**Kick-off: tracked firefighting robot with water cannon**

Municipal and refinery fire brigades need a heavy jet where crews cannot go: tank farms, tunnels, halls about to collapse. We will build them a radio-controlled, battery-driven crawler that tows its own hoses. Their mechanics must be able to service it in the station with hand tools. We plan 60 a year at a works cost of at most €45,000.

**Water**
- 80 L/s, thrown at least 80 m, as jet or fog.
- Supply: two 80 mm hoses on G3 threads, at most 12 bar at the robot. The waterway must stand 16 bar.
- Aim at least 80° to each side and from level to 80° up, by hand if power fails.
- The cannon sits on a DN100 PN16 flange (eight bolts on 180 mm). Nozzles interchange on the 3.5 inch NH thread.
- Its own jet must never tip it over on level ground.

**Driving**
- 1.3 m/s, and 2 kN of hose pull.
- 30° slopes unladen, and 300 mm drainage channels.
- 320 kg of equipment on its back, with landings at 2 g.

**Size**
- Travelling with the nozzle level: 1,600 mm long, 1,050 wide, 1,250 high.
- Dry mass at most 470 kg.

**Energy**
- 48 V, to suit the brigades' chargers, with at most 6.4 kW installed.
- Fifteen minutes of hard driving, then an hour of jetting.

**Surroundings**
- Radiant heat, hose spray (IP65) and frost. The cannon and the pipe up to it must empty without power.
- Control and pictures from 1 km, also through smoke.
- An emergency stop that halts drive, aiming and water.

**Means**
We have our own fabrication, machining and paint shops. Regular suppliers do castings in sand or dies, forgings, plastic and rubber mouldings, extrusions, printed parts, gears, springs, heat treatment and electronics.

---

**Staying upright behind the jet**

The jet sets the layout, so I start there. At 6 bar the water leaves at about 34.6 m/s, and 80 L/s of it pushes back with 2.8 kN. I size the parts for 3.5 kN, which is the same flow at about 10 bar. Without drag, 34.6 m/s carries 122 m at 45°, so 80 m looks reachable, but only a test will show it.

My mass budget is 385 kg, while adding up the pieces gives nearer 420 kg. I use the light figure for stability and the heavy one for strength.

The usual crawler has a raised sprocket. With four road wheels a side, its footprint would end 143 mm behind my estimated centre of mass, which rights only 540 N m. A fifth sprung wheel would fit within 1,600 mm, but it costs two more arms and squats under the recoil. I put the unsprung sprocket on the ground at the rear instead. It stands 367 mm behind the centre of mass and rights 385 × 9.81 × 0.367 = 1,386 N m. The price is a harder ride at the tail.

That still doesn't hold full flow level. The tilt axis is 877 mm up, so the jet asks 2.4 kN m. Weight alone would need about 675 kg, and the limit is 470. At 40° of elevation the jet's line passes only 380 mm from the sprockets' contact, and 2.8 kN then asks 1,060 N m. So a flow meter and the main valve limit the flow by angle:

- 30 L/s level
- 40 L/s at 20°
- 50 L/s at 30°
- 70 L/s at 40°
- 80 L/s from 45° up

Between two angles the lower figure holds. Taking 6 bar throughout, the margin is smallest at 20°: 40 L/s pushes 1,384 N on a lever of 669 mm, and 1,386 / 926 = 1.5 at 385 kg. With 40, 50, 65 and 80 L/s at the first four angles it would be 1.14, too little for a jet that surges, and a 10 bar nozzle would cut that to 1.14 / 1.29 = 0.88.

Such a nozzle pushes 1.29 times as hard, so a pressure sensor behind the main valve brings thrust into the limit. It reads the cannon's loss as well, 3.2 bar at full flow, so the controller first takes that off, by the square of the flow. Otherwise it would count 9.2 bar and throttle the full flow even at 45°. It sits only 64 mm behind the valve's stem, where a throttled disc may make it read low. The controller therefore never counts less than 6 bar, which keeps the margin at 1.5 / 1.29 = 1.16 even then. How far the sensor can be trusted must be tested against a gauge at the cannon's port. A slope lowers the limit further, and a dead meter or sensor shuts the valve.

The hoses pull too. Their inlets sit 280 mm above the ground, so lifting the bow takes 1,386 / 0.28 = 4,950 N. At a grip of 0.7 the tracks slip at 2.6 kN, well before that. But towing at 2 kN with the jet at its limits would ask up to 1,386 / 1.5 + 2,000 × 0.28 = 1,484 N m, more than the weight rights, so the controller halves the flow while driving, and the tracks start only once it has fallen. That leaves 462 + 560 = 1,022 N m, a margin of 1.36.

**Two motors in a narrow hull**

Each side gets a 3 kW servo with a brake. In line across the hull, a 250 mm motor and an 80 mm reducer a side take 660 mm. With two 150 mm tracks standing 55 mm off the hull that makes 1,070 mm, already over the width limit. Right-angle reducers let both motors lie lengthwise in a hull 440 mm wide.

The reducer is too big to sit at the sprocket's height above the floor. A 1:1 spur pair outside the wall, 84 mm between centres, brings the drive down.

The motor's 9.55 N m × 20 × 0.9 gives 172 N m a side, or 3.6 kN at both tracks. A 30° slope asks 2.1 kN at 420 kg. The motor could peak at 430 N m, above the reducer's 260 N m rating. On level ground, grip at 0.7 holds the laden machine to about 240 N m a side, but a jammed track would take the full peak. A broken reducer cuts the track off from its brake, so the servo drivers' current limit caps the torque at 260 N m. Sprocket speed is 150 rpm, and ten teeth of 60 mm make 1.5 m/s.

If one opposite pair of road wheels catches the laden machine at 2 g, each wheel takes 740 × 9.81 × 2 / 2 = 7.3 kN. Wheel and damper sit on opposite faces of the swing arm and twist it, so the arm is 15 mm S355. I estimate 314 MPa there, which is a thin margin. The pivot pins are 42CrMo4.

**Eighty litres through two swivels**

The water enters by a tee and runs through a 114.3 × 3 stainless pipe to the cannon. Meter, port ring and valve are clamped between two flanges by four tie rods, so a mechanic can take each one out without cutting.

Pan and tilt use one set of swivel pieces: crossed roller bearing, gear case, bronze wheel and liner. That makes 120 alike a year instead of two families of 60, which serves the cost aim. A spur drive would need a brake on each axis. A single-start worm at 4° locks itself, at an efficiency of only about 0.28. For pan, 4 N m × 78 × 0.28 gives 87 N m. The jet lies 25 mm off the pan axis, and with the seals it asks about 60 N m at full flow. Tilt gives 68 N m against an estimated 52. A handwheel on each worm serves without power.

The two water castings are sand cast in A356. Sixty a year doesn't pay for dies, and a fabricated duct would need long welds round a double bend. The duct's walls are flat and 6 mm thick. At 16 bar a 148 mm span would see 1.6 × 148² / (2 × 6²) = 490 MPa. A vane down the middle halves the span and brings that to about 115 MPa. Sand-cast A356 yields at about 165 MPa in the T6 temper, which the drawings must call for, since as cast it is too weak.

In the nozzle a sprung baffle holds the pressure as the flow changes, and a sliding sleeve forms jet or fog. Its actuator gives 1,500 N against an estimated 1,080.

**Shell, heat and frost**

A moulded composite shell would need large tools and would face the fire with resin. Folded 2 mm steel needs no tooling, so the shell is laser cut, bent and welded in two halves that close round the cannon's neck. The hull is welded plate, its tray and tension lugs, cleats and brace located by tabs in slots. The cannon's drive cover, the control box and the console's case are printed in PA12, and round parts are turned.

Two 30 × 40 × 3 box beams carry the rear deck. With all 320 kg at the middle of one beam, the stress is 3,140 × 564 / 4 / 3,630 = 122 MPa. S235 bears that at rest, but a 2 g landing makes it 244, above its 235, so the load must lie on both beams.

Four sprinklers wet the shell. For frost, a drip valve at the low point behind the main valve opens when the pressure falls, and a 3 mm vent in the baffle lets air in. A hand cock drains the inlets.

**Wiring, building and service**

The 48 V, 60 Ah battery lies low in the hull, with the electronics on a tray behind it, above the drive motors. Hard driving takes 140 A for a quarter of an hour, or 35 Ah. An hour of jetting adds about 7 Ah. The stop button drops the contactor and the cannon's supply, and the main valve closes without power. Every lead to a shell half has a sealed plug, so both halves come off once the sprinkler hoses are pulled, and with them the cannon's two leads, which pass through the rear deck. The fuse box and isolator are reached through the tail.

We weld and paint the hull, then fit drives, running gear and tracks, then the electrics. Pipework and the bench-built cannon follow, then the lid, which slides in under the pipes. Shell and guards come last.

**What the brief gets**

The flow limits and the torque cap are settings in the controllers, with no shape in the model. They and the pressure sensor must be proved before release.

- Flow: missed below 45° and while driving, which is the main trade-off. Standing, from 45° up, the limit allows all 80 L/s, to be tested. Will the brigades accept this, when full flow level takes over 675 kg?
- Throw: to be tested.
- Supply: about 10.7 bar needed at full flow, an estimate, to be tested. The cannon itself loses 3.2 bar of it.
- 16 bar: to be proof tested.
- Aim: met, 90° each way and 0 to 90°. Turning the handwheels against the geared motors is to be tested.
- Jet and fog: to be tested.
- Flange and threads: met, with eight M16 bolts on 180 mm, two G3 inlets and the 3.5 inch NH thread.
- Tipping: met on paper, with a margin of 1.5 at 6 bar, and 1.16 with a 10 bar nozzle if the sensor reads low. A surging jet is to be tested.
- Speed: met, 1.5 m/s.
- Hose pull and 30° slope: met by the motors. The grip is to be tested.
- Channel: met unladen, since the shorter half of the footprint is 367 mm. Laden, to be tested, but 320 kg over both beams leaves only 367 − 247 × 320 / 705 = 255 mm, a miss by this measure. Would crossing with at most 60 kg do, which leaves 367 − 247 × 60 / 445 = 334 mm?
- 320 kg: met at rest when spread over both beams. Each post under them then sees 785 × 58 / 299 = 152 MPa, of S355's 355. The 2 g landing doubles that to 304, which leaves little for a load off centre. Thicker posts or a fixed place for the load must be worked out first, then the landing is to be tested.
- Size: met at about 1,370 × 923 × 1,100 mm. A raised nozzle reaches 1.41 m.
- Mass: 385 to 420 kg, met by estimate, to be weighed.
- Power and endurance: met on paper, 6.3 kW and 42 of 60 Ah.
- Heat, spray and draining: to be tested.
- Control and pictures: the radios are rated for 3 km and the camera has a thermal channel. To be tested among steel and smoke.
- Emergency stop: met by the circuit for the button on the tail, which cuts drive, aiming and water. A stop from the console, or when the signal is lost, isn't shown yet; the radio link and main board must be laid out for both.
- Service with hand tools: to be tested in a station.
- Cost: not costed. The parts and hours must be priced against the €45,000 before release. Shared swivels, sheet without tooling and sand castings serve it.

Two more weak spots remain. The skids under the final drives clear the ground by only 63 mm, against 120 under the belly. The idler has no spring, so track tension has to be checked by hand.

design.py (build123d, millimetres) builds the pieces and their assembly, and ends with product, the parts list, where each made piece names the folder of its shop programs. Its other words: bodies: what moves as one, the first standing still; joins: how the copies of a body hold; joints: a tree, each at 0 in the pose drawn; stops: copies that meet at the end of a range; loops: pins that close a linkage; couples: gears, screws, belts and cables; springs: their two ends; cables: drawn only; order: each copy with the way it comes from, and how far; show: about six seconds of the product at work; carries: the load of its use; yearly: how many are made in a year; spec: the ratings, loads, sizes and flows of such a product; drives: what moves each axis; tools: tool points with their payload. Part 1 of 5:

FILE: design.py
"""Tracked firefighting robot with an 80 L/s monitor. x points to the robot's left, y to its rear, z up."""
import math
from collections import defaultdict
from contextlib import contextmanager

from build123d import *


# Hull, a welded tub
HULL_HALF, SIDE_T, TUB_T, RIM_T, LID_T = 220, 8, 4, 6, 3
GASKET_T, SQUEEZED = 2, 1.6  # flat rubber seals, free and fitted
FOAM_T, FOAM_FITTED = 3, 2  # foam seals
HULL_IN = HULL_HALF - SIDE_T
FLOOR, HULL_TOP, HULL_FRONT, HULL_REAR = 120, 400, -500, 440
BOW_FOOT, BOW_KNEE = -370, 280
RIM_W, LID_REAR = 25, 286  # the lid carries no cable, and slides out forward under the pipework
LID_SCREWS = [(x, -483 + 126 * k) for x in (-199, 199) for k in range(7)] + [(x, y) for x in (-90, 90) for y in (-483, 273)]
RIM_SOCKETS = {"monitor": (140, 312), "aerials": (-140, 312), "panel": (-140, 356), "camera": (140, 356), "valves": (-95, 334)}
BOW_SOCKETS, BOW_SOCKET_Z = {"lamps": 25, "sonars": -25}, 350
# Sealed units in the rear wall: x, and width and height of flange and body
WALL_UNITS, WALL_UNIT_Z = {"Fuse box": (-144, (116, 72), (90, 52)), "Isolator": (144, (72, 72), (48, 52))}, 362
FLOOR_BARS, BAR_T, BATTERY_BOLT = (-340, -60), 12, 150
TRAY_Z, TRAY_T, TRAY_HALF, TRAY_FRONT, TRAY_REAR = 276, 4, 184, -45, 255
TRAY_SCREWS = [(x, y) for x in (-174, 174) for y in (-30, 240)]
TOW_X, TOW_Z, BOW_EYE_Z = HULL_HALF - BAR_T / 2, 200, 350
TAB, TAB_PLAY = 20, 0.3  # lugs, cleats and brace are located for welding by tabs in slots
NOSE_HALF, NOSE_FRONT, NOSE_CHIN, NOSE_FOOT = 148, -657, 341, (-608, 297)
NUT_BAR_Z, NUT_BAR_HOLES = 359, (-23, 23)
NOSE_SCREWS, FOOT_SCREWS = ([(x, NUT_BAR_Z + z) for x in (-half, half) for z in NUT_BAR_HOLES] for half in (170, 70))
SONAR_X, SONAR_Z = 118, 361

# Running gear; places are (y, z)
TRACK_X, TRACK_W, BELT_T, TREAD_H, CORD = 350, 150, 12, 12, 2.5
LUGS, LUG_W, LUG_H = 41, 32, 20
WHEEL_R, IDLER_R, SPROCKET_R, TEETH = 60, 70, 93, 10
WHEEL_W, SPOKES = 120, 6
ROAD_Z = TREAD_H + BELT_T + WHEEL_R
ROAD_WHEELS = [(-370 + 180 * k, ROAD_Z) for k in range(4)]
IDLER, REAR_ROLLER, FRONT_ROLLER_Y = (-507, 197), (135, 367), -275
SPROCKET_AT = (394, TREAD_H + BELT_T + SPROCKET_R)  # on the ground, where it ends the footprint and stands against the recoil
ARM_REACH, ARM_RISE, ARM_T, ARM_X, ARM_SWING = 85, 70, 15, 272, 25
PIVOT_COLLAR, PIVOT_END, PIVOT_CAP_T = 10, 66, 3  # from the hull
PIVOT_D, PIVOT_FILLET, PIVOT_COLLAR_D, PIVOT_FLATS, HUB_D, ARM_ENDS = 30, 3, 60, 55, 44, (34, 30)
BUSH_D, BUSH_L, BUSH_FLANGE_D, BUSH_FLANGE_T = 34, 16, 42, 2  # flanged composite bush 30 x 34 x 16
EYE_D, EYE_W, EYE_FILLET, EYE_WASHER_T, DAMPER_BOSS_D = 16, 20, 1.6, 2, 32  # journals of the dampers' eyes
DAMPER_L, DAMPER_LEAN, DAMPER_X, DAMPER_SEAT = 200, 13, 247, 23
AXLE_D, BEARING_W, BEARING_X = 24.99, 12, (295, 389)  # inboard faces of a wheel's two 6005 bearings
CLIP_GROOVE, CLIP_T, CLIP_LUG, CLIP_BACK, CLIP_GAP, CLIP_HOLE = 49.5, 1.75, 6.4, 4.4, 7.3, 2.5  # DIN 472, 47 x 1.75
COLLAR, COLLAR_FLATS = 50, 46  # of the axles that stand on the hull
TENSION_TRAVEL, TENSION_LUG_Y, TENSION_LUG_T, TENSION_LUG_Z, TENSION_X = (-10, 30), -425, 20, (-32, 50), 256
IDLER_PLATE_T, IDLER_COLLAR_D = 16, 44
IDLER_PLATE_X = ARM_X + ARM_T - IDLER_PLATE_T
FRAME_X, FRAME_T, FRAME_POSTS = 413, 5, [(-195, 262), (90, 262)]
GUARD_X, GUARD_T, GUARD_LIP = 455, 3, 25
GUARD = [(-500, 230), (-518, 198), (-440, 113), (364, 150), (362, 214), (135, 372)]
GUARD_BRACKETS, GUARD_SCREWS = [(-197, 193), (171, 218)], (56, 53)

# Track drive: 3 kW servo and right-angle reducer above the floor, and a 1 : 1 spur pair down to the sprocket
DRIVE_RATIO, DRIVE_BOLT_R, SPROCKET_BOLT_R, SPROCKET_T = 20, 55, 36, 25
SPROCKET_BORE = 40
SPUR_MODULE, SPUR_TEETH, SPUR_BACKLASH, SPUR_FACE, SPUR_ANGLE = 3, 28, 0.1, (12.5, 40.5), 112.5  # the angle suits the reducer's eight holes, and keeps the drives over 5 clear of floor and rear wall
SPUR_CENTRES, SPUR_ROOM, HOUSING_T, PILOT = SPUR_MODULE * SPUR_TEETH, 94, 50, (97, 4)
MOTOR_X, MOTOR_FACE, MOTOR_BOLT_R = 80, 90, 72.5  # 130 mm servo face: spigot 110, bolt circle 145

# Shell; corners of the sheet's inner face, on the left side
# Each half is welded from bent panels, with a relief at every corner
SHELL_T, DECK = 2, 638
EDGE_BREAK = 0.3  # on the open edges of shell, hull and guards: small pieces are tumbled and large ones brushed; drawn square
DECK_HALF, SKIRT_X, SHOULDER_DROP = 341, 408, 73
KNEE_Y, SLOPE = -100, 10.3
BROW_Y, BROW_HALF, FACE_Y, FACE_HALF, FACE_TOP, FACE_FOOT = -602, 286, -658, 221, 452, 392
CHEEK_Y, CHEEK_FOOT, SKIRT_KNEE_FOOT = -545, 388, 474
SEAM_SWEEP, SEAM_FLAT, SEAM_GAP, NECK_HOLE = 18, 90, 1, 118
SEAM_SHOULDER_Y, SEAM_FOOT = 66, (135, 487)
SKIRT_REAR = [(183, 490), (408, 326), (518, 352), (518, 472), (403, DECK - SHOULDER_DROP)]
DECK_CORNER_Y, DECK_REAR = 450, 485
TAIL_Y, TAIL_HALF, TAIL_TOP = 640, 270, 545
HUMP_ROOT, HUMP_BROW, HUMP_FOOT = 150, (100, -314, 615), (140, -362)
SHELL_SCREWS = [(272, -466), (282, -142), (282, 168), (282, 379)]
POST_L, FRONT_POST_L, POST_T, POST_W, POST_EAR = 200, 280, 8, 28, 460
RIB, RIB_AHEAD = (560, 6, 12), 32  # a flat bar under the nose, ahead of its posts
BEAM, BEAM_WALL = (620, 30, 40), 3  # two box beams carry the rear deck and its load onto the posts
SPRINKLERS = [(281, -210), (281, 92)]
LAMP_X, LAMP_Z, LAMP_W, LAMP_H, LAMP_DEPTH = 129, 426, 152, 32, 36
LAMP_SCREWS, LAMP_SOCKET_L = (-50, 50), 10  # on the back of each lamp
DECK_ENTRY, WHIPS = (143, 45), [(-266, 330), (-113, 330)]
TOWER_X, TOWER_TOP, CAMERA_Y = 193, 866, 512
TOWER_BASE = [(100, 425), (120, 445), (120, DECK_REAR), (62, 624)]  # half width and y of each corner
TOWER_HEAD = [(62, 440), (80, 458), (80, 540), (55, 600)]
CAMERA_PAN, CAMERA_TILT, CAMERA_AXIS, CAMERA_BOLT_R = -44, 12, 154, 55
REAR_PANEL = {"stop": (0, 505), "key": (-60, 420), "gauge": (0, 420), "socket": (60, 420)}
HAND_HOLES = (92, 214, 430)  # in the tail, to the fuses and the isolator: inner and outer x, and top

# Pipework
PEDESTAL_Z, PEDESTAL_T, PEDESTAL_BOLTS = 584, 15, [(x, y) for x in (-236, 236) for y in (-85, 25)]
LEAD_NOTCH = [(35, 7), (25, -15), (-15, -15), (-25, 10)]  # in the pedestal's rear edge, from the deck's grommet
MAIN_D, BRANCH_D, PIPE_WALL, MAIN_BEND, BRANCH_BEND = 114.3, 88.9, 3, 102, 76
PIPE_Z, TEE_Y, TEE_RUN, TEE_BRANCH = PEDESTAL_Z + 5 - MAIN_BEND, 510, 86, 105
WAFER_D, WAFER_BORE, VALVE_L, RING_L, RING_FLATS, METER_L = 156, 100, 52, 40, 148, 150  # DN100 wafer units: valve, port ring and flow meter
CLAMP_T, PIPE_SET_BACK, TIE_R, TIE_D, TIE_L = 15, 3, 84.5, 12, 310  # two square flanges hold them, and four tie rods centre them
INLET_Z = PIPE_Z - MAIN_BEND - TEE_BRANCH  # low, so that the tracks slip before the hoses' pull lifts the bow
INLET_X, TAPPING_D, TAPPING_Z, SPRAY_RISE = TEE_RUN + BRANCH_BEND, 24, 22, 15
FLANGE_D, FLANGE_BOLT_R = 220, 90  # DN100 PN16

# Monitor; pan and tilt share one swivel, whose levels count from the gear case's back
PAN_Y, PAN_Z, TILT_Z, PAN_POSE, ELEVATION = -60, 685, 877, -9, 31
PAD_X, BALL_X, BALL_R, CAST_WALL = 70, -25, 88, 6
MODULE, WHEEL_TEETH, WORM_PITCH_D, BACKLASH, ADDENDUM = 2, 78, 28, 0.3, 1.1  # long teeth, so that two always carry
WORM_X, WORM_LEVEL, WORM_LEAD, WORM_HALF = (MODULE * WHEEL_TEETH + WORM_PITCH_D) / 2, 20, math.pi * MODULE, 18
LEAD_ANGLE = math.degrees(math.atan(MODULE / WORM_PITCH_D))
CASE_R, BARREL_HALF, WHEEL_LEVEL, WHEEL_FACE, JOINT_LEVEL = 88, 66, 12, 16, 34
CASE_FLOOR, CASE_RIM, CASE_H, CASE_ROOM, CASE_BORE, BOSS_D, BOSS_TOP, SPIGOT_BORE = 10, 39, 41, 164, 108, 158, 46, 86
COLLAR_D, COLLAR_T, WORM_BEARING_D, WHEEL_BOLT_R, SEAL_D, CORED_D, V_RING_LIP = 116, 5, 34.99, 69, 95, 89, 1
LINER_D, LINER_LEVELS, LINER_FLANGE, WEEP_LEVEL, WEEP_D = 99, (45, 63), (106, 1.5), 54, 3  # the turning seals run in a stainless liner, which drains between them
SEAT_STEPS = [(LINER_D, 68), (118, LINER_LEVELS[0] + LINER_FLANGE[1]), (125, JOINT_LEVEL + 2)]  # diameter and level: seat of the liner, room for the lock ring, bearing register
NECK_D, NECK_BORE, NECK_SOCKET, NECK_SOCKET_L = 114, 86, 100, 6
CASE_SCREWS = [(x, y) for x in (-73, 73) for y in (-26, 26)]
PAN_SWING, TILT_SWING = (-90 - PAN_POSE, 90 - PAN_POSE), (-ELEVATION, 90 - ELEVATION)
STOP_R, STOP_ANGLE, STOP_PIN, STOP_SEAT, STOP_GROOVE, STOP_DEPTH = 66, 15, (8, 16), 10, 9, 5  # a pin in the wheel ends each swing in a groove of the case
SPRING_PIN_D, SPRING_PIN_L, SPRING_PIN_WALL, SPRING_PIN_SLOT = 3.06, 20, 0.6, 0.2  # ISO 8752 3 x 20 through each handwheel, as driven in
BARREL_SCREWS = [(x, y) for x in (-17, 17) for y in (-15.5, 15.5)]
COVER_SCREWS, BOX_SCREW_X, BOX_FLAT = (163, 240), 12, 86
GEARMOTOR_D, GEARMOTOR_L, GEARMOTOR_BOLT_R, GEARMOTOR_PILOT = 70, 48, 29, (36, 2)  # the pan motor
MOTOR_FLANGE_T, CASE_CLEAR, WORM_CAP_T, NECK_END, WHEEL_BOLTS, WORM_FLOAT = 10, 28, 8, 128, 8, 0.05
# The tilt motor stands behind the ball, and turns its worm through a spur pair
TILT_MOTOR_D, TILT_MOTOR_L, TILT_GEARBOX_L, TILT_MOTOR_BOLT_R, TILT_MOTOR_PILOT = 42, 137, 50, 16, (25, 2.5)
D_SHAFT, D_FLAT, D_SPAN, D_PLAY = 8, 3, (1, 17), 0.02  # the ends of motor shaft and tilt worm: diameter, flat from the axis, its ends from the gear case, and the play all round
TRANSFER_MODULE, TRANSFER_TEETH, TRANSFER_ANGLE, TRANSFER_FACE = 1.5, (36, 30), -65, (7, 17)
TRANSFER_R, TRANSFER_H, TRANSFER_FLOOR, TRANSFER_BOSS, TRANSFER_LID_T = 32.5, 18, 4, 5, 3
BOX_X, BOX_Z, BOX_SIZE, BOX_BACK, BOX_END_T = 7, 696, (150, 72, 32), 6, 10

# Nozzle; lengths count from the tilt axis
NOZZLE_START, SLEEVE_START, MOUTH = 227, 350, 494
SLEEVE_STROKE, SLEEVE_BACK = 40, 6  # right back, the jet leaves as a cone of 120 degrees; right forward, as a solid stream
# At full lift the gap is 2,650 mm2: 80 L/s at 6 bar, which is 9.2 bar at the monitor's flange and 10.7 at the inlets
THROAT_D, THROAT_Z, JET_ANGLE, BAFFLE_LIFT = 68, 468, 60, 16
# 19.4 N/mm: 1,380 N seats the baffle up to 3.8 bar, and 1,690 N balances it at full flow; from 20 L/s on the nozzle holds 5 to 6 bar
BAFFLE_SPRING = dict(wire=6.5, outer=42, active_coils=18, free_length=243, fitted_length=172)
NH_D, NH_PITCH = 108, 4.233  # 3.5 inch NH fire hose thread
NOZZLE_BORE, SADDLE_SEAT_D, SADDLE_SPAN, GUIDE_D = 90, 114, (280, 343), 104
BAND_T, BAND_W, BAND_Z, SEAL_Z = 1.5, 9.7, (353, 415), 388  # two guide bands and an O-ring in the sleeve
BAFFLE_VENT = (3, 18, 115)  # diameter, radius and angle of the hole that lets air in behind the draining water
ACTUATOR_R, ACTUATOR_ANGLE, ACTUATOR_Z, ROD_EYE, EYE_SEAT_R, EYE_SEAT_D = 86, 31, 292, 419, 74, 24
ACTUATOR_SCREWS = [(-32, 288), (-32, 322), (38, 336)]

# Console
CONSOLE, CONSOLE_SPLIT, CONSOLE_AT = (272, 232, 60), 28, (47, -441)
SCREEN, SCREEN_BODY, SCREEN_Y = (154, 90), (164, 100), -45
STICKS = [(x, 74) for x in (-75, 0, 75)]
BUTTONS = [(x, 26 - 29 * k) for k in range(5) for x in (-106, 106)]
STATUS_LAMPS = [(x, 36) for x in (-20, 0, 20)]
CONSOLE_AERIALS = (-44, 102)
CONSOLE_SCREWS = [(x, y) for x in (-122, 122) for y in (-104, 102)]
CONSOLE_CORNER, CONSOLE_BEVEL, CONSOLE_LEDGE = 18, (7, 12), (5, 2)  # width and height of the lid's bevel, and of the ledges that hold the gasket

# Boards: size and inset of the holes from the edges
MAIN_BOARD, MONITOR_BOARD, CONSOLE_BOARD, BOARD_INSET = (130, 90), (120, 54), (110, 70), 5

# Screws go in with medium threadlocker, and the faces round holes in the hull's walls with flange sealant
COARSE = {3: 0.5, 4: 0.7, 5: 0.8, 6: 1, 8: 1.25, 10: 1.5, 12: 1.75, 16: 2}
UP, DOWN, LEFT, RIGHT, REAR, FRONT = (0, 0, 1), (0, 0, -1), (1, 0, 0), (-1, 0, 0), (0, 1, 0), (0, -1, 0)
CUT, KEEP = Mode.SUBTRACT, Mode.INTERSECT


# ---- Features that many pieces use

def sin(degrees):
    return math.sin(math.radians(degrees))


def cos(degrees):
    return math.cos(math.radians(degrees))


def tan(degrees):
    return math.tan(math.radians(degrees))


def at(point, way=UP, x=None):
    """A place at the point, with its z along way."""
    return Location(Plane(origin=tuple(point), x_dir=x and tuple(x), z_dir=tuple(way)))


def circle_of(radius, count, start=0):
    return [(radius * cos(start + 360 * k / count), radius * sin(start + 360 * k / count)) for k in range(count)]


def corners_of(size, inset=0):
    return [(x * (size[0] / 2 - inset), y * (size[1] / 2 - inset)) for x in (-1, 1) for y in (-1, 1)]


def half_section(*points):
    """The section of a round piece as (diameter, z); a third number chamfers that corner."""
    corners = [Vector(p[0] / 2, 0, p[1]) for p in points]
    outline = []
    for k, (corner, point) in enumerate(zip(corners, points)):
        neighbours = (corners[k - 1], corners[(k + 1) % len(corners)])
        outline += [corner + (n - corner).normalized() * point[2] for n in neighbours] if len(point) > 2 else [corner]
    return Face(Wire.make_polygon(outline))


def turn(*points, mode=Mode.ADD):
    revolve(half_section(*points), Axis.Z, mode=mode)


def block(x, y, z, radius=0, mode=Mode.ADD):
    """A box between the given pairs of coordinates, its upright edges rounded."""
    box = Solid.make_box(x[1] - x[0], y[1] - y[0], z[1] - z[0], Plane((x[0], y[0], z[0])))
    add(box.fillet(radius, box.edges().filter_by(Axis.Z)) if radius else box, mode=mode)


def peg(diameter, z0, z1, places=((0, 0),), mode=Mode.ADD):
    """Cylinders from z0 to z1 along each place's z."""
    with Locations(*places):
        add(Solid.make_cylinder(diameter / 2, z1 - z0, Plane((0, 0, z0))), mode=mode)


def holes(diameter, z0, z1, places=((0, 0),)):
    peg(diameter, z0, z1, places, CUT)


def tapped(diameter, depth, places):
    """Blind threads below each place, with the tap's run-out and the drill's point."""
    core, end = diameter - COARSE[diameter], -depth - 2 * COARSE[diameter]
    hole = Solid.revolve(half_section((0, 1), (diameter, 1), (diameter, -depth), (core, -depth), (core, end), (0, end - core / 2 / tan(59))), 360, Axis.Z)
    with Locations(*places):
        add(hole, mode=CUT)


def lead_in(diameter, width, places):
    """A 30 degree cone at the mouth of a bore that runs along each place's z."""
    with Locations(*places):
        add(Solid.make_cone(diameter / 2 + width, diameter / 2, width / tan(30)), mode=CUT)


def hexagon(flats, z0, z1, mode=Mode.ADD):
    extrude(Face(Wire.make_polygon([(x, y, z0) for x, y in circle_of(flats / 2 / cos(30), 6)])), z1 - z0, dir=UP, mode=mode)


def spanner_flats(across, z0, z1):
    for side in (-1, 1):
        block(sorted((side * across / 2, side * across)), (-across, across), (z0, z1), mode=CUT)


def round_shoulder(builder, diameter, z, radius):
    """Rounds the corner in which a journal leaves its collar."""
    fillet([e for e in builder.edges().filter_by(GeomType.CIRCLE) if abs(2 * e.radius - diameter) < 0.01 and abs(e.arc_center.Z - z) < 0.01], radius)


def gear_outline(module, teeth, backlash=0, addendum=1):
    """Involute teeth of 20 degrees, with a gap on +x."""
    pitch = module * teeth / 2
    base = pitch * cos(20)
    involute = lambda r: math.degrees(math.tan(a := math.acos(min(1, base / r))) - a)
    flank = [(r, 90 / teeth + math.degrees(backlash / 2 / pitch) + involute(r) - involute(pitch)) for r in (pitch - addendum * module, pitch, pitch + addendum * module)]
    edges = []
    for k in range(teeth):
        rise, fall, after = ([(r * cos(360 * n / teeth + s * a), r * sin(360 * n / teeth + s * a)) for r, a in flank] for n, s in ((k, 1), (k + 1, -1), (k + 1, 1)))
        root = Vector(pitch - 1.25 * module, 0).rotate(Axis.Z, 360 * (k + 1) / teeth)
        edges += [Edge.make_three_point_arc(*rise), Edge.make_line(rise[2], fall[2]), Edge.make_three_point_arc(*fall[::-1]), Edge.make_three_point_arc(fall[0], root, after[0])]
    return Wire(edges)


def rounded_outline(points, radius):
    face = Face(Wire.make_polygon([(x, y, 0) for x, y in points]))
    face = face if face.normal_at().Z > 0 else Face(Wire.make_polygon([(x, y, 0) for x, y in points[::-1]]))
    return face.fillet_2d(radius, face.vertices())


def fold(panels, inside, thickness, radius, seam=0.05, relief=0.8):
    """Folded sheet. panels: (corners on the inner face, number of the panel that it is bent from); inside: a point on the hollow side.
    Where three panels meet, the bends stop short of the corner by the relief."""
    faces = []
    for corners, _ in panels:
        corners = [Vector(c) for c in corners]
        normal = sum((a.cross(b) for a, b in zip(corners, corners[1:] + corners[:1])), Vector()).normalized()
        faces.append((corners, normal) if normal.dot(corners[0] - Vector(inside)) > 0 else (corners[::-1], -normal))
    sides = [list(zip(corners, corners[1:] + corners[:1])) for corners, _ in faces]
    setbacks, bends = [[seam] * len(s) for s in sides], []
    for child, (_, parent) in enumerate(panels):
        if parent is not None:
            i, j = next((i, j) for i, (a, b) in enumerate(sides[parent]) for j, (c, d) in enumerate(sides[child]) if (a - d).length + (b - c).length < 0.01)
            along = (sides[parent][i][1] - sides[parent][i][0]).normalized()
            angle = math.degrees(math.atan2(faces[parent][1].cross(faces[child][1]).dot(along), faces[parent][1].dot(faces[child][1])))
            setbacks[parent][i] = setbacks[child][j] = (radius + thickness * (angle < 0)) * tan(abs(angle) / 2)
            bends.append((parent, i, child, j, along, angle))
    flats = []
    for (_, normal), edges, backs in zip(faces, sides, setbacks):
        lines = [(a + normal.cross((b - a).normalized()) * back, (b - a).normalized()) for (a, b), back in zip(edges, backs)]
        flats.append([p + u * ((q - p).cross(v).dot(normal) / u.cross(v).dot(normal)) for (p, u), (q, v) in zip(lines[-1:] + lines, lines)])
    solids = [Solid.extrude(Face(Wire.make_polygon(flat)), normal * thickness) for flat, (_, normal) in zip(flats, faces)]
    for parent, i, child, j, along, angle in bends:
        a, b, c, d = (flats[k][n % len(flats[k])] for k, n in ((parent, i), (parent, i + 1), (child, j), (child, j + 1)))
        eased = [relief * (sum((corner - other).length < 0.01 for corners, _ in faces for other in corners) > 2) for corner in sides[parent][i]]
        start, end = (a + along * s for s in (max(0, (d - a).dot(along)) + eased[0], min((b - a).length, (c - a).dot(along)) - eased[1]))
        out = faces[parent][1]
        strip = Face(Wire.make_polygon([start, end, end + out * thickness, start + out * thickness]))
        solids.append(Solid.revolve(strip, abs(angle), Axis(a - out * radius, along) if angle > 0 else Axis(a + out * (radius + thickness), -along)))
    add(solids[0].fuse(*solids[1:], tol=1e-4) if bends else solids[0])


def strip(points, thickness, radius, width):
    """A strip bent along the points (x, y), its thickness to the right of the way they run; z spans the width."""
    path = [Vector(x, y) for x, y in points]
    ways = [(b - a).normalized() for a, b in zip(path, path[1:])]
    rights = [Vector(w.Y, -w.X) for w in ways]
    back = [p + (a + b) * (thickness / (1 + a.dot(b))) for p, a, b in zip(path, rights[:1] + rights, rights + rights[-1:])]
    face = Face(Wire.make_polygon(path + back[::-1]))
    for k, (a, b) in enumerate(zip(ways, ways[1:]), 1):
        for corner, inner in ((path[k], a.cross(b).Z > 0), (back[k], a.cross(b).Z < 0)):
            face = face.fillet_2d(radius if inner else radius + thickness, [face.vertices().sort_by_distance(corner)[0]])
    add(Solid.extrude(face.moved(Pos(0, 0, -width / 2)), (0, 0, width)))


def mirrored(points):
    return [(-p[0], *p[1:]) for p in map(tuple, points)]


# ---- Standard parts

def ring(bore, outside, z0, z1):
    with BuildPart() as part:
        turn((bore, z0), (outside, z0), (outside, z1), (bore, z1))
    return part.part


def cap_screw(d, length):
    head, key = {4: (7, 3), 5: (8.5, 4), 6: (10, 5), 8: (13, 6), 10: (16, 8)}[d]
    with BuildPart() as screw:
        turn((0, -length), (d, -length, d / 10), (d, 0), (head, 0), (head, d, d / 10), (0, d))
        hexagon(key, 0.45 * d, d, CUT)
    return screw.part


def button_screw(d, length):
    head, key = {4: (7.6, 2.5), 5: (9.5, 3), 6: (10.5, 4)}[d]
    with BuildPart() as screw:
        turn((0, -length), (d, -length, d / 10), (d, 0), (head, 0), (head, 0.08 * d), (0.9 * head, 0.22 * d), (0.7 * head, 0.42 * d), (0.46 * head, 0.55 * d), (0, 0.55 * d))
        hexagon(key, 0.2 * d, d, CUT)
    return screw.part


def pan_screw(d, length, tip):
    with BuildPart() as screw:
        turn((0, -length), (d, -length, tip), (d, 0), (5.5, 0), (5.5, 2.4, 1), (0, 2.4))
        block((-1.5, 1.5), (-0.35, 0.35), (1, 3), mode=CUT)
        block((-0.35, 0.35), (-1.5, 1.5), (1, 3), mode=CUT)
    return screw.part


def set_screw(d, length):
    with BuildPart() as screw:
        turn((0, -length), (d, -length, d / 10), (d, 0), (0, 0))
        hexagon(d / 2, -0.52 * d, 0, CUT)
    return screw.part


def hex_bolt(d, length):
    with BuildPart() as bolt:
        turn((0, -length), (d, -length, d / 20), (d, 0), (0, 0))
        hexagon(1.5 * d, 0, 0.625 * d)
    return bolt.part


def nut(d, flats, height, collar=0):
    with BuildPart() as part:
        hexagon(flats, 0, height)
        if collar:
            turn((0, height), (0.94 * flats, height), (0.8 * flats, height + collar), (0, height + collar))
        holes(d, 0, height + collar)
    return part.part


def o_ring(bore, cord):
    with BuildPart() as part:
        Torus((bore + cord) / 2, cord / 2)
    return part.part


def flat_gasket(outside, bore, bolts, bolt_d):
    with BuildPart() as gasket:
        peg(outside, 0, GASKET_T)
        holes(bore, 0, GASKET_T)
        holes(bolt_d, 0, GASKET_T, bolts)
    return gasket.part


GREASE_NIPPLE_D = 6  # thread, major diameter
GREASE_NIPPLE_DEEP = 5.5  # length of the thread
GREASE_NIPPLE_AF = 7  # hexagon, across flats
GREASE_NIPPLE_BODY = 3  # height of the hexagon
GREASE_NIPPLE_ANGLE = 0  # the head's lean from the thread's axis
GREASE_NIPPLE_Z = 3  # height at which the head's axis leaves the thread's
GREASE_NIPPLE_OUT = 0  # along the head's axis to its foot
GREASE_NIPPLE_HEAD = 6.5  # diameter of the head's bead, which the coupler grips


def make_grease_nipple_nipple():
    lean = math.radians(GREASE_NIPPLE_ANGLE)
    along = (math.sin(lean), 0, math.cos(lean))
    with BuildPart() as nipple:
        Cylinder(GREASE_NIPPLE_D / 2, GREASE_NIPPLE_DEEP, align=(Align.CENTER, Align.CENTER, Align.MAX))
        chamfer(nipple.edges().group_by(Axis.Z)[0], 0.6)
        with BuildSketch():
            RegularPolygon(GREASE_NIPPLE_AF / 2, 6, major_radius=False, rotation=30)  # a flat faces +x
        extrude(amount=GREASE_NIPPLE_BODY)
        with BuildSketch(Plane(origin=(0, 0, GREASE_NIPPLE_Z), x_dir=(along[2], 0, -along[0]), z_dir=(0, -1, 0))):  # half the head
            f = GREASE_NIPPLE_OUT
            Polygon((0, 0), (3, 0), (3, f), (2.45, f + 1.4), (2.45, f + 2.8), (GREASE_NIPPLE_HEAD / 2, f + 3.8), (GREASE_NIPPLE_HEAD / 2, f + 4.9), (1.6, f + 7.5), (0, f + 7.5), align=None)
        revolve(axis=Axis((0, 0, GREASE_NIPPLE_Z), along))
        with Locations(Plane(origin=(0, 0, GREASE_NIPPLE_Z), x_dir=(along[2], 0, -along[0]), z_dir=along).offset(GREASE_NIPPLE_OUT + 7.5)):
            Cylinder(1, 1, mode=Mode.SUBTRACT)
            with Locations((0, 0, -0.9)):
                Sphere(0.9)  # the ball that closes it
        with Locations((0, 0, -GREASE_NIPPLE_DEEP)):
            Cylinder(1.25, GREASE_NIPPLE_DEEP + GREASE_NIPPLE_Z, align=(Align.CENTER, Align.CENTER, Align.MIN), mode=Mode.SUBTRACT)
    return nipple.part


def lip_seal(shaft, bore, width):
    with BuildPart() as seal:
        turn((bore + 0.1, 0), (bore + 0.1, width), (shaft - 0.2, width), (shaft + 4, width - 2), (shaft - 0.6, 2), (shaft + 6, 1), (shaft + 7, width - 2), (bore - 4, width - 2), (bore - 4, 0))
    return seal.part


def bare_board(size):
    with BuildPart() as board:
        block((-size[0] / 2, size[0] / 2), (-size[1] / 2, size[1] / 2), (0, 1.6))
        holes(3.2, 0, 1.6, corners_of(size, BOARD_INSET))
    return board.part


# ---- Track path and suspension geometry

TRACK_WHEELS = [(*ROAD_WHEELS[0], WHEEL_R), (*SPROCKET_AT, SPROCKET_R), (*REAR_ROLLER, WHEEL_R), (*IDLER, IDLER_R)]
# The direction in which each straight run faces outward
RUNS = [math.degrees(math.atan2(b[1] - a[1], b[0] - a[0]) - math.acos((a[2] - b[2]) / math.dist(a[:2], b[:2]))) for a, b in zip(TRACK_WHEELS, TRACK_WHEELS[1:] + TRACK_WHEELS[:1])]
FRONT_ROLLER = (FRONT_ROLLER_Y, REAR_ROLLER[1] - (FRONT_ROLLER_Y - REAR_ROLLER[0]) / tan(RUNS[2]))
SPROCKET_PHASE = RUNS[0]  # a lug sits where the track meets the sprocket
PIVOTS = [(y + ARM_REACH, z + ARM_RISE) for y, z in ROAD_WHEELS]
DAMPER_TOPS = [(y + DAMPER_L * sin(DAMPER_LEAN), z + DAMPER_L * cos(DAMPER_LEAN)) for y, z in ROAD_WHEELS]
BUMP = Vector(PIVOTS[0]) - Vector(ARM_REACH, ARM_RISE).rotate(Axis.Z, -ARM_SWING)
DAMPER_STROKE = DAMPER_L - (Vector(DAMPER_TOPS[0]) - BUMP).length


def track_line(grow):
    """The track's inner face, or a line that far outside it, starting on the sprocket."""
    edges = []
    for k in (1, 2, 3, 0):
        on = lambda wheel, angle: (wheel[0] + (wheel[2] + grow) * cos(angle), wheel[1] + (wheel[2] + grow) * sin(angle))
        wheel, start, wrap = TRACK_WHEELS[k], RUNS[k - 1], (RUNS[k] - RUNS[k - 1]) % 360
        edges.append(Edge.make_three_point_arc(on(wheel, start), on(wheel, start + wrap / 2), on(wheel, start + wrap)))
        edges.append(Edge.make_line(on(wheel, RUNS[k]), on(TRACK_WHEELS[(k + 1) % 4], RUNS[k])))
    return edges


def make_track():
    """Endless rubber track 150 x 60 x 41: bars with chevron cleats outside, drive lugs inside."""
    cord = track_line(CORD)
    pitch, links = sum(e.length for e in cord) / LUGS, []
    for k in range(LUGS):
        run, edges = k * pitch, iter(cord)
        while run > (edge := next(edges)).length:
            run -= edge.length
        way = edge.tangent_at(run / edge.length)
        links.append(at(edge.position_at(run / edge.length), (way.Y, -way.X, 0), way) * Pos(0, 0, -CORD))
    with BuildPart() as link:
        block((-23, 23), (-TRACK_W / 2 + 1, TRACK_W / 2 - 1), (5, BELT_T + 5))
        block((15, 40), (-12, 12), (4, BELT_T + 4))
        for side in (-1, 1):
            extrude(Face(Wire.make_polygon([(x, side * y, BELT_T) for x, y in ((-15, 38), (-15, 52), (6, 68), (16, 60), (2, 36))])), TREAD_H + 1, dir=UP)
        extrude(Face(Wire.make_polygon([(x, -LUG_W / 2, z) for x, z in ((-12, 3), (12, 3), (6, -LUG_H), (-6, -LUG_H))])), LUG_W, dir=REAR)
    with BuildPart() as track:
        extrude(Face(Wire(track_line(BELT_T)), [Wire(track_line(0))]), TRACK_W / 2, both=True)
        with Locations(*links):
            add(link.part)
        extrude(Face(Wire(track_line(BELT_T + TREAD_H))), TRACK_W, both=True, mode=KEEP)
    return track.part


def spoked_wheel(radius):
    """A twin wheel, inboard face at z = 0. Seat for two 6005 bearings, groove for a DIN 472 circlip."""
    half, clip, seat = (WHEEL_W - LUG_W) / 2 - 4, BEARING_X[1] - BEARING_X[0] + BEARING_W + 5, 46.97  # 47 P7, still tight 50 K warmer
    with BuildPart() as wheel:
        turn((41, 0), (2 * radius, 0, 1), (2 * radius, half), (60, half), (60, WHEEL_W - half), (2 * radius, WHEEL_W - half), (2 * radius, WHEEL_W, 1),
             (seat, WHEEL_W, 0.5), (seat, clip + CLIP_T + 0.1), (CLIP_GROOVE, clip + CLIP_T + 0.1), (CLIP_GROOVE, clip), (seat, clip), (seat, 5), (41, 5))
        with BuildSketch() as windows:
            Circle(radius - 6)
            Circle(32, mode=CUT)
            with PolarLocations(radius / 2, SPOKES):
                Rectangle(radius, 7, mode=CUT)
            fillet(windows.vertices(), 5.5)
        extrude(amount=WHEEL_W, mode=CUT)
    return wheel.part


def make_road_wheel():
    return spoked_wheel(WHEEL_R)


def make_idler():
    return spoked_wheel(IDLER_R)


def make_distance_tube():
    return ring(25.4, 31, 0, BEARING_X[1] - BEARING_X[0] - BEARING_W)


def make_axle_spacer():
    """Its rim shields the inboard bearing from mud."""
    length = BEARING_X[0] - ARM_X - ARM_T
    with BuildPart() as spacer:
        turn((25.2, 0), (44, 0), (44, length - 6), (40, length - 5), (40, length - 1, 0.5), (31, length - 1), (31, length), (25.2, length))
    return spacer.part


SHIELD_T, SHIELD_NECK = 4, 2.5


def make_bearing_shield():
    """Its neck passes inside the circlip's lugs and takes the nut's clamp onto the inner ring; its rim runs 0.7 beyond the clip, close in the wheel's bore."""
    with BuildPart() as shield:
        turn((16.3, 0), (31, 0), (31, SHIELD_NECK), (45, SHIELD_NECK), (45, SHIELD_T, 0.5), (16.3, SHIELD_T))
    return shield.part


def axle_end(seat):
    """The section from the first bearing's face outward: seats for two 6005, then M16 for the lock nut."""
    end = seat + BEARING_X[1] - BEARING_X[0] + BEARING_W - 1
    return [(AXLE_D, end, 0.5), (13, end), (13, end + 4), (16, end + 4), (16, end + 26, 1.5), (0, end + 26)]


def make_wheel_axle():
    """Its inner end is the journal of the damper's lower eye: 210 MPa when one laden wheel pair lands at 2 g."""
    collar, journal = ARM_X - DAMPER_X - EYE_W / 2, EYE_D - 0.03
    with BuildPart() as axle:
        turn((0, -collar - EYE_W), (journal, -collar - EYE_W, 0.5), (journal, -collar), (36, -collar, 0.5), (36, 0), (AXLE_D, 0), *axle_end(BEARING_X[0] - ARM_X))
        round_shoulder(axle, journal, -collar, EYE_FILLET)
        spanner_flats(32, -collar, 0)
        tapped(8, 16, [at((0, 0, -collar - EYE_W), DOWN)])
    return axle.part


def stud():
    """M16 through the hull's side, for a lock nut behind it."""
    return [(0, -SIDE_T - 21), (16, -SIDE_T - 21, 1.5), (16, -4), (13, -4), (13, 0)]


def make_stub_axle():
    seat = BEARING_X[0] - HULL_HALF
    with BuildPart() as axle:
        turn(*stud(), (COLLAR, 0, 0.5), (COLLAR, 14, 1), (38, 14), (38, seat - 1, 0.5), (31, seat - 1), (31, seat), (AXLE_D, seat), *axle_end(seat))
        spanner_flats(COLLAR_FLATS, 0, 14)
    return axle.part


def make_idler_axle():
    """The wide collar takes the track's pull into the idler plate, and the tension bolt bears on it."""
    with BuildPart() as axle:
        turn((0, -20), (IDLER_COLLAR_D, -20, 1), (IDLER_COLLAR_D, 0), (AXLE_D, 0), *axle_end(BEARING_X[0] - IDLER_PLATE_X))
        spanner_flats(41, -20, 0)
    return axle.part


def make_pivot_pin():
    """When one laden wheel pair lands at 2 g, 730 N m give 275 MPa at the collar and 460 in its radius."""
    journal = PIVOT_D - 0.03
    with BuildPart() as pin:
        turn(*stud(), (PIVOT_COLLAR_D, 0, 0.5), (PIVOT_COLLAR_D, PIVOT_COLLAR, 0.5), (journal, PIVOT_COLLAR), (journal, PIVOT_END, 0.5), (0, PIVOT_END))
        round_shoulder(pin, journal, PIVOT_COLLAR, PIVOT_FILLET)
        spanner_flats(PIVOT_FLATS, 0, PIVOT_COLLAR)
        tapped(10, 20, [(0, 0, PIVOT_END)])
    return pin.part


def make_pivot_cap():
    """Keeps the arm on its pin, and backs the outer bush's flange."""
    return ring(10.5, BUSH_FLANGE_D, 0, PIVOT_CAP_T)


def make_damper_boss():
    """One piece with the journal of the damper's upper eye; the screw in its end only keeps the eye on."""
    length, journal = DAMPER_X - EYE_W / 2 - HULL_HALF, EYE_D - 0.03
    with BuildPart() as boss:
        turn((0, -6), (12, -6, 0.5), (12, 0), (DAMPER_BOSS_D, 0), (DAMPER_BOSS_D, length, 0.5), (journal, length), (journal, length + EYE_W, 0.5), (0, length + EYE_W))
        round_shoulder(boss, journal, length, EYE_FILLET)
        tapped(8, 16, [(0, 0, length + EYE_W)])
    return boss.part


def make_frame_post():
    length = FRAME_X - HULL_HALF
    with BuildPart() as post:
        turn(*stud(), (32, 0, 0.5), (32, length, 0.5), (0, length))
        spanner_flats(27, length - 16, length)
        tapped(10, 18, [(0, 0, length)])
    return post.part


def make_swing_arm():
    """Pivot at the origin. The wheel outside it and the damper inside it twist it, which sets its thickness."""
    length, (root, tip) = math.hypot(ARM_REACH, ARM_RISE), ARM_ENDS
    lean = math.degrees(math.asin((root - tip) / length))
    with BuildPart() as arm:
        with BuildSketch():
            Circle(root)
            with Locations((length, 0)):
                Circle(tip)
            flank = [(root * sin(lean), root * cos(lean)), (length + tip * sin(lean), tip * cos(lean))]
            Polygon(*[(x, -y) for x, y in flank], *flank[::-1], align=None)
        extrude(amount=ARM_T)
        holes(HUB_D + 0.3, 0, ARM_T)
        holes(25, 0, ARM_T, [(length, 0)])
    return arm.part


HUB_START, HUB_END = PIVOT_COLLAR + BUSH_FLANGE_T + 0.2, PIVOT_END - BUSH_FLANGE_T - 0.2  # a bush's flange and 0.2 of play at each end


def make_arm_hub():
    with BuildPart() as hub:
        turn((BUSH_D, 0, 0.5), (HUB_D, 0, 0.5), (HUB_D, HUB_END - HUB_START, 0.5), (BUSH_D, HUB_END - HUB_START, 0.5))  # seats of two flanged bushes 30 x 34
    return hub.part


def make_pivot_bush():
    """The bend of its flange leaves room for the radius of the pin."""
    bore, end = PIVOT_D + 0.04, BUSH_FLANGE_T - BUSH_L
    with BuildPart() as bush:
        turn((bore, end), (BUSH_D + 0.03, end, 0.5), (BUSH_D + 0.03, 0), (BUSH_FLANGE_D, 0), (BUSH_FLANGE_D, BUSH_FLANGE_T), (bore, BUSH_FLANGE_T))
        round_shoulder(bush, bore, BUSH_FLANGE_T, PIVOT_FILLET)
    return bush.part


def damper_eye(z):
    bore, half = EYE_D + 0.05, EYE_W / 2 - 0.1
    eye = half_section((bore, -half, EYE_FILLET), (EYE_D + 12, -half), (EYE_D + 12, half), (bore, half, EYE_FILLET))
    add(Solid.revolve(eye, 360, Axis.Z).moved(at((0, 0, z), LEFT)))


def make_damper_body():
    """Upper eye at the origin; the piston tops out on the tube's cap and bottoms on its head."""
    with BuildPart() as body:
        turn((0, -10), (16, -10), (16, 5 - DAMPER_SEAT), (46, 5 - DAMPER_SEAT), (46, -DAMPER_SEAT), (32, -DAMPER_SEAT), (32, -125, 1), (12.1, -125),
             (12.1, -110), (26, -110), (26, DAMPER_STROKE - 98), (0, DAMPER_STROKE - 98))
        damper_eye(0)
    return body.part


def make_damper_rod():
    seat = DAMPER_SEAT - DAMPER_L
    with BuildPart() as rod:
        turn((0, 10 - DAMPER_L), (16, 10 - DAMPER_L), (16, seat - 5), (46, seat - 5), (46, seat), (32, seat), (32, seat + 4), (12, seat + 4), (12, -110), (25.9, -110), (25.9, -98), (0, -98))
        damper_eye(-DAMPER_L)
    return rod.part


def make_damper_spring():
    """Wire 6, 9 coils, free length 175: 480 N as fitted, 1,260 N at full bump, which is 1,020 N at the wheel."""
    return ring(34, 46, 0, DAMPER_L - 2 * DAMPER_SEAT)


def make_wheel_circlip():
    """It thins from its back toward the lugs, which leave a circle of 36.7."""
    outer = CLIP_GROOVE / 2
    reach, across = outer - CLIP_LUG + CLIP_HOLE, CLIP_GAP / 2 + CLIP_HOLE
    lug = math.degrees(math.asin(across / reach))
    with BuildPart() as clip:
        with BuildSketch() as outline:
            Circle(outer + CLIP_BACK)
            with Locations((0, -0.2 * CLIP_BACK)):
                Circle(outer - 0.8 * CLIP_BACK, mode=CUT)
            with Locations(Rot(0, 0, lug) * Pos(-CLIP_GAP / 4, -outer)):
                Rectangle(2 * CLIP_HOLE + CLIP_GAP / 2, 2 * CLIP_LUG)
            mirror(about=Plane.YZ)
            Circle(outer, mode=KEEP)
            Rectangle(CLIP_GAP, 2 * outer, align=(Align.CENTER, Align.MAX), mode=CUT)
            fillet(outline.vertices(), 0.2 * CLIP_BACK)
        extrude(amount=CLIP_T)
        holes(CLIP_HOLE, 0, CLIP_T, [(side * across, -reach * cos(lug)) for side in (-1, 1)])
    return clip.part


# ---- Track drive; z counts outward from the hull's outer face

DRIVE = (SPROCKET_AT[0] + SPUR_CENTRES * cos(SPUR_ANGLE), SPROCKET_AT[1] + SPUR_CENTRES * sin(SPUR_ANGLE))
# About the sprocket's axis, x toward the pinion: four screws go through the hull into the reducer, two into the hull's side
REDUCER_SCREWS = [(SPUR_CENTRES + DRIVE_BOLT_R * cos(a), DRIVE_BOLT_R * sin(a)) for a in (-112.5, -22.5, 22.5, 112.5)]
EAR_SCREWS = [(60 * cos(a), 60 * sin(a)) for a in (-100, 100)]
HOUSING_NIPPLE = at((SPUR_CENTRES + 63, 0, HOUSING_T / 2), LEFT)
PINION_BEARING, CUP_SHOULDER, NOSE_END = (SPUR_FACE[1] + 1.5, SPUR_FACE[1] + 17.5), (SPUR_FACE[1] + 19.75, 66), 97
PINION_SEATS, GEAR_BORE = [(32, -66, -4), (30.01, *PINION_BEARING)], 40.03  # ground after hardening; diameter, from and to
PINION_BEARING_SEAT = 62.03  # H7: the 6206's outer ring has a standing load, and slides in

def make_output_housing():
    """Holds the spur pair in grease, against the hull's side. Seats 80 P7 for two 30208 cups, back to back, and a seal 50 x 80 x 8; 62 H7 for a 6206."""
    pinion = [(SPUR_CENTRES, 0)]
    with BuildPart() as housing:
        with BuildSketch() as outline:
            Circle(SPUR_ROOM / 2 + 6)
            with Locations(*pinion):
                Circle(63)
            Polygon((EAR_SCREWS[0][0], EAR_SCREWS[0][1] - 9), (SPUR_CENTRES, -63), (SPUR_CENTRES, 63), (EAR_SCREWS[1][0], EAR_SCREWS[1][1] + 9), align=None)
            with Locations(*EAR_SCREWS):
                Circle(9)
            fillet([v for v in outline.vertices() if abs(math.hypot(v.X, v.Y) - SPUR_ROOM / 2 - 6) < 0.01 and abs(v.Y) > 1], 11)
        extrude(amount=HOUSING_T)
        with BuildSketch(Plane.XY.offset(HOUSING_T)) as bosses:
            Circle(50)
            with Locations(*pinion):
                Circle(40)
            fillet([v for v in bosses.vertices() if abs(v.Y) > 1], 11)
        extrude(amount=PINION_BEARING[1] + 6 - HOUSING_T)
        peg(100, HOUSING_T, NOSE_END)
        holes(SPUR_ROOM, 0, PINION_BEARING[0], [(0, 0), *pinion])
        holes(PILOT[0], 0, PILOT[1], pinion)
        holes(PINION_BEARING_SEAT, 0, PINION_BEARING[1], pinion)
        holes(52, 0, PINION_BEARING[1] + 1, pinion)
        turn((0, 0), (79.95, 0), (79.95, CUP_SHOULDER[0]), (70, CUP_SHOULDER[0]), (70, CUP_SHOULDER[1]), (79.95, CUP_SHOULDER[1]), (79.95, NOSE_END), (0, NOSE_END), mode=CUT)
        lead_in(79.95, 0.5, [at((0, 0, NOSE_END), DOWN), at((0, 0, PINION_BEARING[0]))])
        lead_in(PINION_BEARING_SEAT, 0.5, [at((SPUR_CENTRES, 0, PINION_BEARING[0]))])
        holes(9, 0, HOUSING_T, REDUCER_SCREWS + EAR_SCREWS)
        holes(6, -17, 1, [HOUSING_NIPPLE])
    return housing.part


def make_pilot_ring():
    """Centres the housing on the reducer, through the hull's side."""
    with BuildPart() as pilot:
        turn((76, -11), (90, -11, 0.5), (90, 0), (PILOT[0] - 0.05, 0), (PILOT[0] - 0.05, PILOT[1] - 0.1, 0.5), (76, PILOT[1] - 0.1))
    return pilot.part


def spur_teeth():
    """Induction hardened; at the drivers' cap of 260 N m their roots bear 300 MPa."""
    extrude(Face(gear_outline(SPUR_MODULE, SPUR_TEETH, SPUR_BACKLASH)).moved(Pos(0, 0, SPUR_FACE[0])), SPUR_FACE[1] - SPUR_FACE[0], dir=UP)


def keyway(place, length, width):
    slot = Solid.make_box(length - width, width, 6, Plane(((width - length) / 2, -width / 2, 0)))
    add(slot.fuse(*(Solid.make_cylinder(width / 2, 6, Plane((end * (length - width) / 2, 0, 0))) for end in (-1, 1))).clean().moved(place), mode=CUT)


DRIVE_KEY, GEAR_KEY = at((11, 0, -37), LEFT, UP), at((15, 0, sum(SPUR_FACE) / 2), LEFT, UP)


def make_pinion_shaft():
    """Keyed into the reducer with a k6 fit; its outer end runs in the 6206."""
    (drive_d, drive_end, drive_shoulder), (seat_d, shoulder, end) = PINION_SEATS
    with BuildPart() as shaft:
        turn((0, drive_end), (drive_d, drive_end, 1), (drive_d, drive_shoulder), (38, drive_shoulder), (38, shoulder), (seat_d, shoulder), (seat_d, end, 0.5), (0, end))
        spur_teeth()
        keyway(DRIVE_KEY, 50, 10)  # DIN 6885 A 10 x 8 x 50
    return shaft.part


def make_output_gear():
    with BuildPart() as gear:
        spur_teeth()
        holes(GEAR_BORE, *SPUR_FACE)
        block((0, 23.3), (-6, 6), SPUR_FACE, mode=CUT)  # DIN 6885, 12 x 8
    return gear.part


SPROCKET_SEAT = TRACK_X - SPROCKET_T / 2 - 6 - HULL_HALF


def make_output_shaft():
    """The KMK 8 nut, on M40 x 1.5, sets both cones through the gear; the flange carries drums and sprocket."""
    with BuildPart() as shaft:
        turn((0, 1), (40, 1, 1.2), (40, SPUR_FACE[0] - 1), (37.6, SPUR_FACE[0] - 1), (37.6, SPUR_FACE[0] + 2), (40.01, SPUR_FACE[0] + 2), (40.01, 85.75), (50, 85.75, 0.5), (50, SPROCKET_SEAT - 12),
             (94, SPROCKET_SEAT - 12, 0.5), (94, SPROCKET_SEAT, 0.5), (SPROCKET_BORE - 0.05, SPROCKET_SEAT), (SPROCKET_BORE - 0.05, SPROCKET_SEAT + 36, 1), (0, SPROCKET_SEAT + 36))
        holes(10, SPROCKET_SEAT - 12, SPROCKET_SEAT, circle_of(SPROCKET_BOLT_R, 6))
        keyway(GEAR_KEY, 40, 12)  # DIN 6885 B 12 x 8 x 28
    return shaft.part


def make_gear_key():
    with BuildPart() as key:
        block((-13.9, 13.9), (-5.99, 5.99), (0, 8))
    return key.part


def make_drive_key():
    with BuildPart() as key:
        with BuildSketch():
            SlotOverall(49.9, 9.98)
        extrude(amount=8)
    return key.part


def make_taper_cup():
    with BuildPart() as cup:
        turn((65, 0), (80, 0, 1), (80, 16), (72.6, 16))
    return cup.part


def make_taper_cone():
    with BuildPart() as cone:
        turn((40, 1.75), (52, 1.75), (52, 2.5), (66.1, 2.5), (72.5, 16), (56, 17.5), (56, 19.75), (40, 19.75, 1))
    return cone.part


def make_bearing_nut():
    with BuildPart() as part:
        turn((40, 0), (50, 0), (58, 2.5), (58, 11), (40, 11))
        with PolarLocations(29, 4):
            Box(5, 6, 24, mode=CUT)
    return part.part


def make_sprocket():
    with BuildPart() as sprocket:
        with BuildSketch() as outline:
            Circle(SPROCKET_R)
            with PolarLocations(0, TEETH):
                Polygon((SPROCKET_R - LUG_H - 2, -8), (SPROCKET_R + 5, -16), (SPROCKET_R + 5, 16), (SPROCKET_R - LUG_H - 2, 8), align=None, mode=CUT)
            fillet(outline.vertices(), 4.5)
        extrude(amount=SPROCKET_T)
        holes(SPROCKET_BORE, 0, SPROCKET_T)
        holes(10.5, 0, SPROCKET_T, circle_of(SPROCKET_BOLT_R, 6))
    return sprocket.part


def make_sprocket_drum():
    hub = 2 * (SPROCKET_R - LUG_H - 3)  # stays under the tips of the track's lugs
    with BuildPart() as drum:
        turn((SPROCKET_BORE + 0.2, 0), (hub, 0), (hub, 5), (2 * SPROCKET_R, 5), (2 * SPROCKET_R, 29, 1), (2 * SPROCKET_R - 12, 29), (hub - 16, 6), (SPROCKET_BORE + 0.2, 6))
        holes(11, 0, 6, circle_of(SPROCKET_BOLT_R, 6))
    return drum.part


REDUCER_INPUT = at((0, MOTOR_FACE, MOTOR_X - HULL_IN), REAR, LEFT)


SET_SCREW = at((0, 19, -28), REAR)  # locks the motor's keyed shaft in the reducer


def make_reducer_case():
    """Output face at z = 0; the motor bolts to the square adapter on +y."""
    with BuildPart() as case:
        turn((0, -80), (115, -80), (115, -16), (126, -16), (126, 0), (90.05, 0), (90.05, -4), (0, -4))
        block((-57, 57), (-57, 57), (MOTOR_X - HULL_IN - 57, MOTOR_X - HULL_IN + 57), 10)
        with Locations(REDUCER_INPUT):
            block((-65, 65), (-65, 65), (-33, 0), 10)
        holes(50.2, -80, 0)
        holes(110.05, -6, 0, [REDUCER_INPUT])
        holes(40.2, -MOTOR_FACE + 15, 0, [REDUCER_INPUT])
        holes(50.2, MOTOR_X - HULL_IN - 20, -80)
        holes(8, -70, 70, [REDUCER_INPUT * at((0, 0, -28), LEFT)])
        holes(8, -15, 0, circle_of(DRIVE_BOLT_R, 8))
        holes(8, -16, 0, [REDUCER_INPUT * Pos(p) for p in circle_of(MOTOR_BOLT_R, 4, 45)])
    return case.part


def make_reducer_output():
    with BuildPart() as output:
        turn((0, MOTOR_X - HULL_IN - 19.9), (50, MOTOR_X - HULL_IN - 19.9), (50, -4.5), (31.99, -4.5), (31.99, -60), (0, -60))
        block((0, 19.3), (-5, 5), (-60, 0), mode=CUT)
    return output.part


def make_reducer_input():
    with BuildPart() as part:
        turn((0, 26 - MOTOR_FACE), (40, 26 - MOTOR_FACE), (40, -10), (22.02, -10), (22.02, -57), (0, -57))
        block((0, 13.8), (-3, 3), (-57, 0), mode=CUT)
        holes(6, -10, 2, [SET_SCREW])
    return part.part


def make_servo_stator():
    """Flange face at z = 0; behind the windings sit brake and encoder."""
    with BuildPart() as motor:
        block((-65, 65), (-65, 65), (0, 14), 10)
        turn((0, -5), (110, -5), (110, 0), (124, 0), (124, 185), (118, 185), (118, 228), (90, 228), (90, 250, 4), (0, 250))
        turn((0, -5), (22.2, -5), (22.2, 25), (70.6, 25), (70.6, 175), (0, 175), mode=CUT)
        holes(9, 0, 14, circle_of(MOTOR_BOLT_R, 4, 45))
        block((50, 76), (-12, 12), (143, 214))  # terminal box: three phases, brake and encoder
    return motor.part


def make_servo_rotor():
    with BuildPart() as rotor:
        turn((0, -55), (22, -55, 1), (22, 25.1), (70, 25.1), (70, 174.9), (0, 174.9))
        block((0, 13.5), (-2.98, 2.98), (-52, -14))
    return rotor.part


# ---- Hull; the side plate is drawn in (y, z)

CLEAT_TABS = (-75, 15)
BRACE_TAB_Z = TENSION_LUG_Z[1] / 2


def on_housing(spots):
    """Points of the output housing, in (y, z)."""
    return [Vector(SPROCKET_AT) + Vector(spot).rotate(Axis.Z, SPUR_ANGLE) for spot in spots]


def tab_slots(width, height, depth, spots):
    with Locations(*spots):
        add(Solid.make_box(width + TAB_PLAY, height + TAB_PLAY, depth, Plane((-(width + TAB_PLAY) / 2, -(height + TAB_PLAY) / 2, 0))), mode=CUT)


def make_hull_side():
    """A skid under the floor backs the output housing, and two ears stand behind the rear posts."""
    skid = [(SPROCKET_AT[0] + y, z) for y, z in ((-95, FLOOR), (-55, 63), (35, 63), (70, 100), (70, 150))] + [(HULL_REAR, 155)]
    ears = [(y + dy, z) for _, y in SHELL_SCREWS[:1:-1] for dy, z in ((40, HULL_TOP), (20, POST_EAR), (-20, POST_EAR), (-40, HULL_TOP))]
    outline = [(BOW_FOOT - 25, FLOOR), *skid, (HULL_REAR, HULL_TOP), *ears, (60, HULL_TOP), (45, PEDESTAL_Z), (-170, PEDESTAL_Z), (-185, HULL_TOP),
               (HULL_FRONT, HULL_TOP), (HULL_FRONT, BOW_KNEE - 8), (TENSION_LUG_Y - 7, 165)]
    with BuildPart() as side:
        extrude(rounded_outline(outline, 4), SIDE_T, dir=UP)
        with BuildSketch():
            with Locations((-40, 490)):
                RectangleRounded(100, 80, 20)
        extrude(amount=SIDE_T, mode=CUT)
        holes(90.3, 0, SIDE_T, [DRIVE])
        holes(9, 0, SIDE_T, on_housing(REDUCER_SCREWS))
        holes(8, 0, SIDE_T, on_housing(EAR_SCREWS))
        holes(16.3, 0, SIDE_T, PIVOTS + FRAME_POSTS + [FRONT_ROLLER, REAR_ROLLER])
        holes(12.3, 0, SIDE_T, DAMPER_TOPS)
        tab_slots(TAB, SIDE_T, SIDE_T, [(y, TRAY_Z - SIDE_T / 2) for _, y in TRAY_SCREWS[:2]])
        tab_slots(TAB, BAR_T, SIDE_T, [(y, PEDESTAL_Z - BAR_T / 2) for y in CLEAT_TABS])
        tab_slots(TENSION_LUG_T, TAB, SIDE_T, [(TENSION_LUG_Y + TENSION_LUG_T / 2, IDLER[1] + BRACE_TAB_Z)])
    return side.part


def make_hull_tub():
    """Drawn in (y, z), its width along the piece's z."""
    with BuildPart() as tub:
        strip([(HULL_REAR, HULL_TOP), (HULL_REAR, FLOOR), (BOW_FOOT, FLOOR), (HULL_FRONT, BOW_KNEE), (HULL_FRONT, HULL_TOP)], TUB_T, 5, 2 * HULL_IN)
        holes(6.6, -TUB_T, 0, [at((HULL_FRONT, z, x), RIGHT) for x, z in NOSE_SCREWS] + [at((HULL_REAR, z, x), LEFT) for x, z in FOOT_SCREWS])
        holes(25.4, -TUB_T, 0, [at((HULL_FRONT, BOW_SOCKET_Z, x), RIGHT) for x in BOW_SOCKETS.values()])
        for x, flange, (w, h) in WALL_UNITS.values():
            wall = at((HULL_REAR, WALL_UNIT_Z, x), LEFT, UP)
            with Locations(wall):
                block((-w / 2 - 0.5, w / 2 + 0.5), (-h / 2 - 0.5, h / 2 + 0.5), (-TUB_T, 0), 6, CUT)
            holes(4, -TUB_T, 0, [wall * Pos(p) for p in corners_of(flange, 6)])
    return tub.part


def make_nut_bar():
    with BuildPart() as bar:
        block((-10, 10), (NUT_BAR_HOLES[0] - 11, NUT_BAR_HOLES[1] + 11), (0, SIDE_T), 3)
        holes(6, 0, SIDE_T, [(0, y) for y in NUT_BAR_HOLES])
    return bar.part


RIM_ENDS = (HULL_FRONT + TUB_T, HULL_REAR - TUB_T)
LID_ENDS, HATCH_ENDS = (RIM_ENDS[0], LID_REAR), (RIM_ENDS[0] + RIM_W, LID_REAR - RIM_W)


def make_hull_rim():
    with BuildPart() as rim:
        block((-HULL_IN, HULL_IN), RIM_ENDS, (0, RIM_T))
        block((RIM_W - HULL_IN, HULL_IN - RIM_W), HATCH_ENDS, (0, RIM_T), 10, CUT)
        holes(6, 0, RIM_T, LID_SCREWS)
        holes(25.4, 0, RIM_T, RIM_SOCKETS.values())
    return rim.part
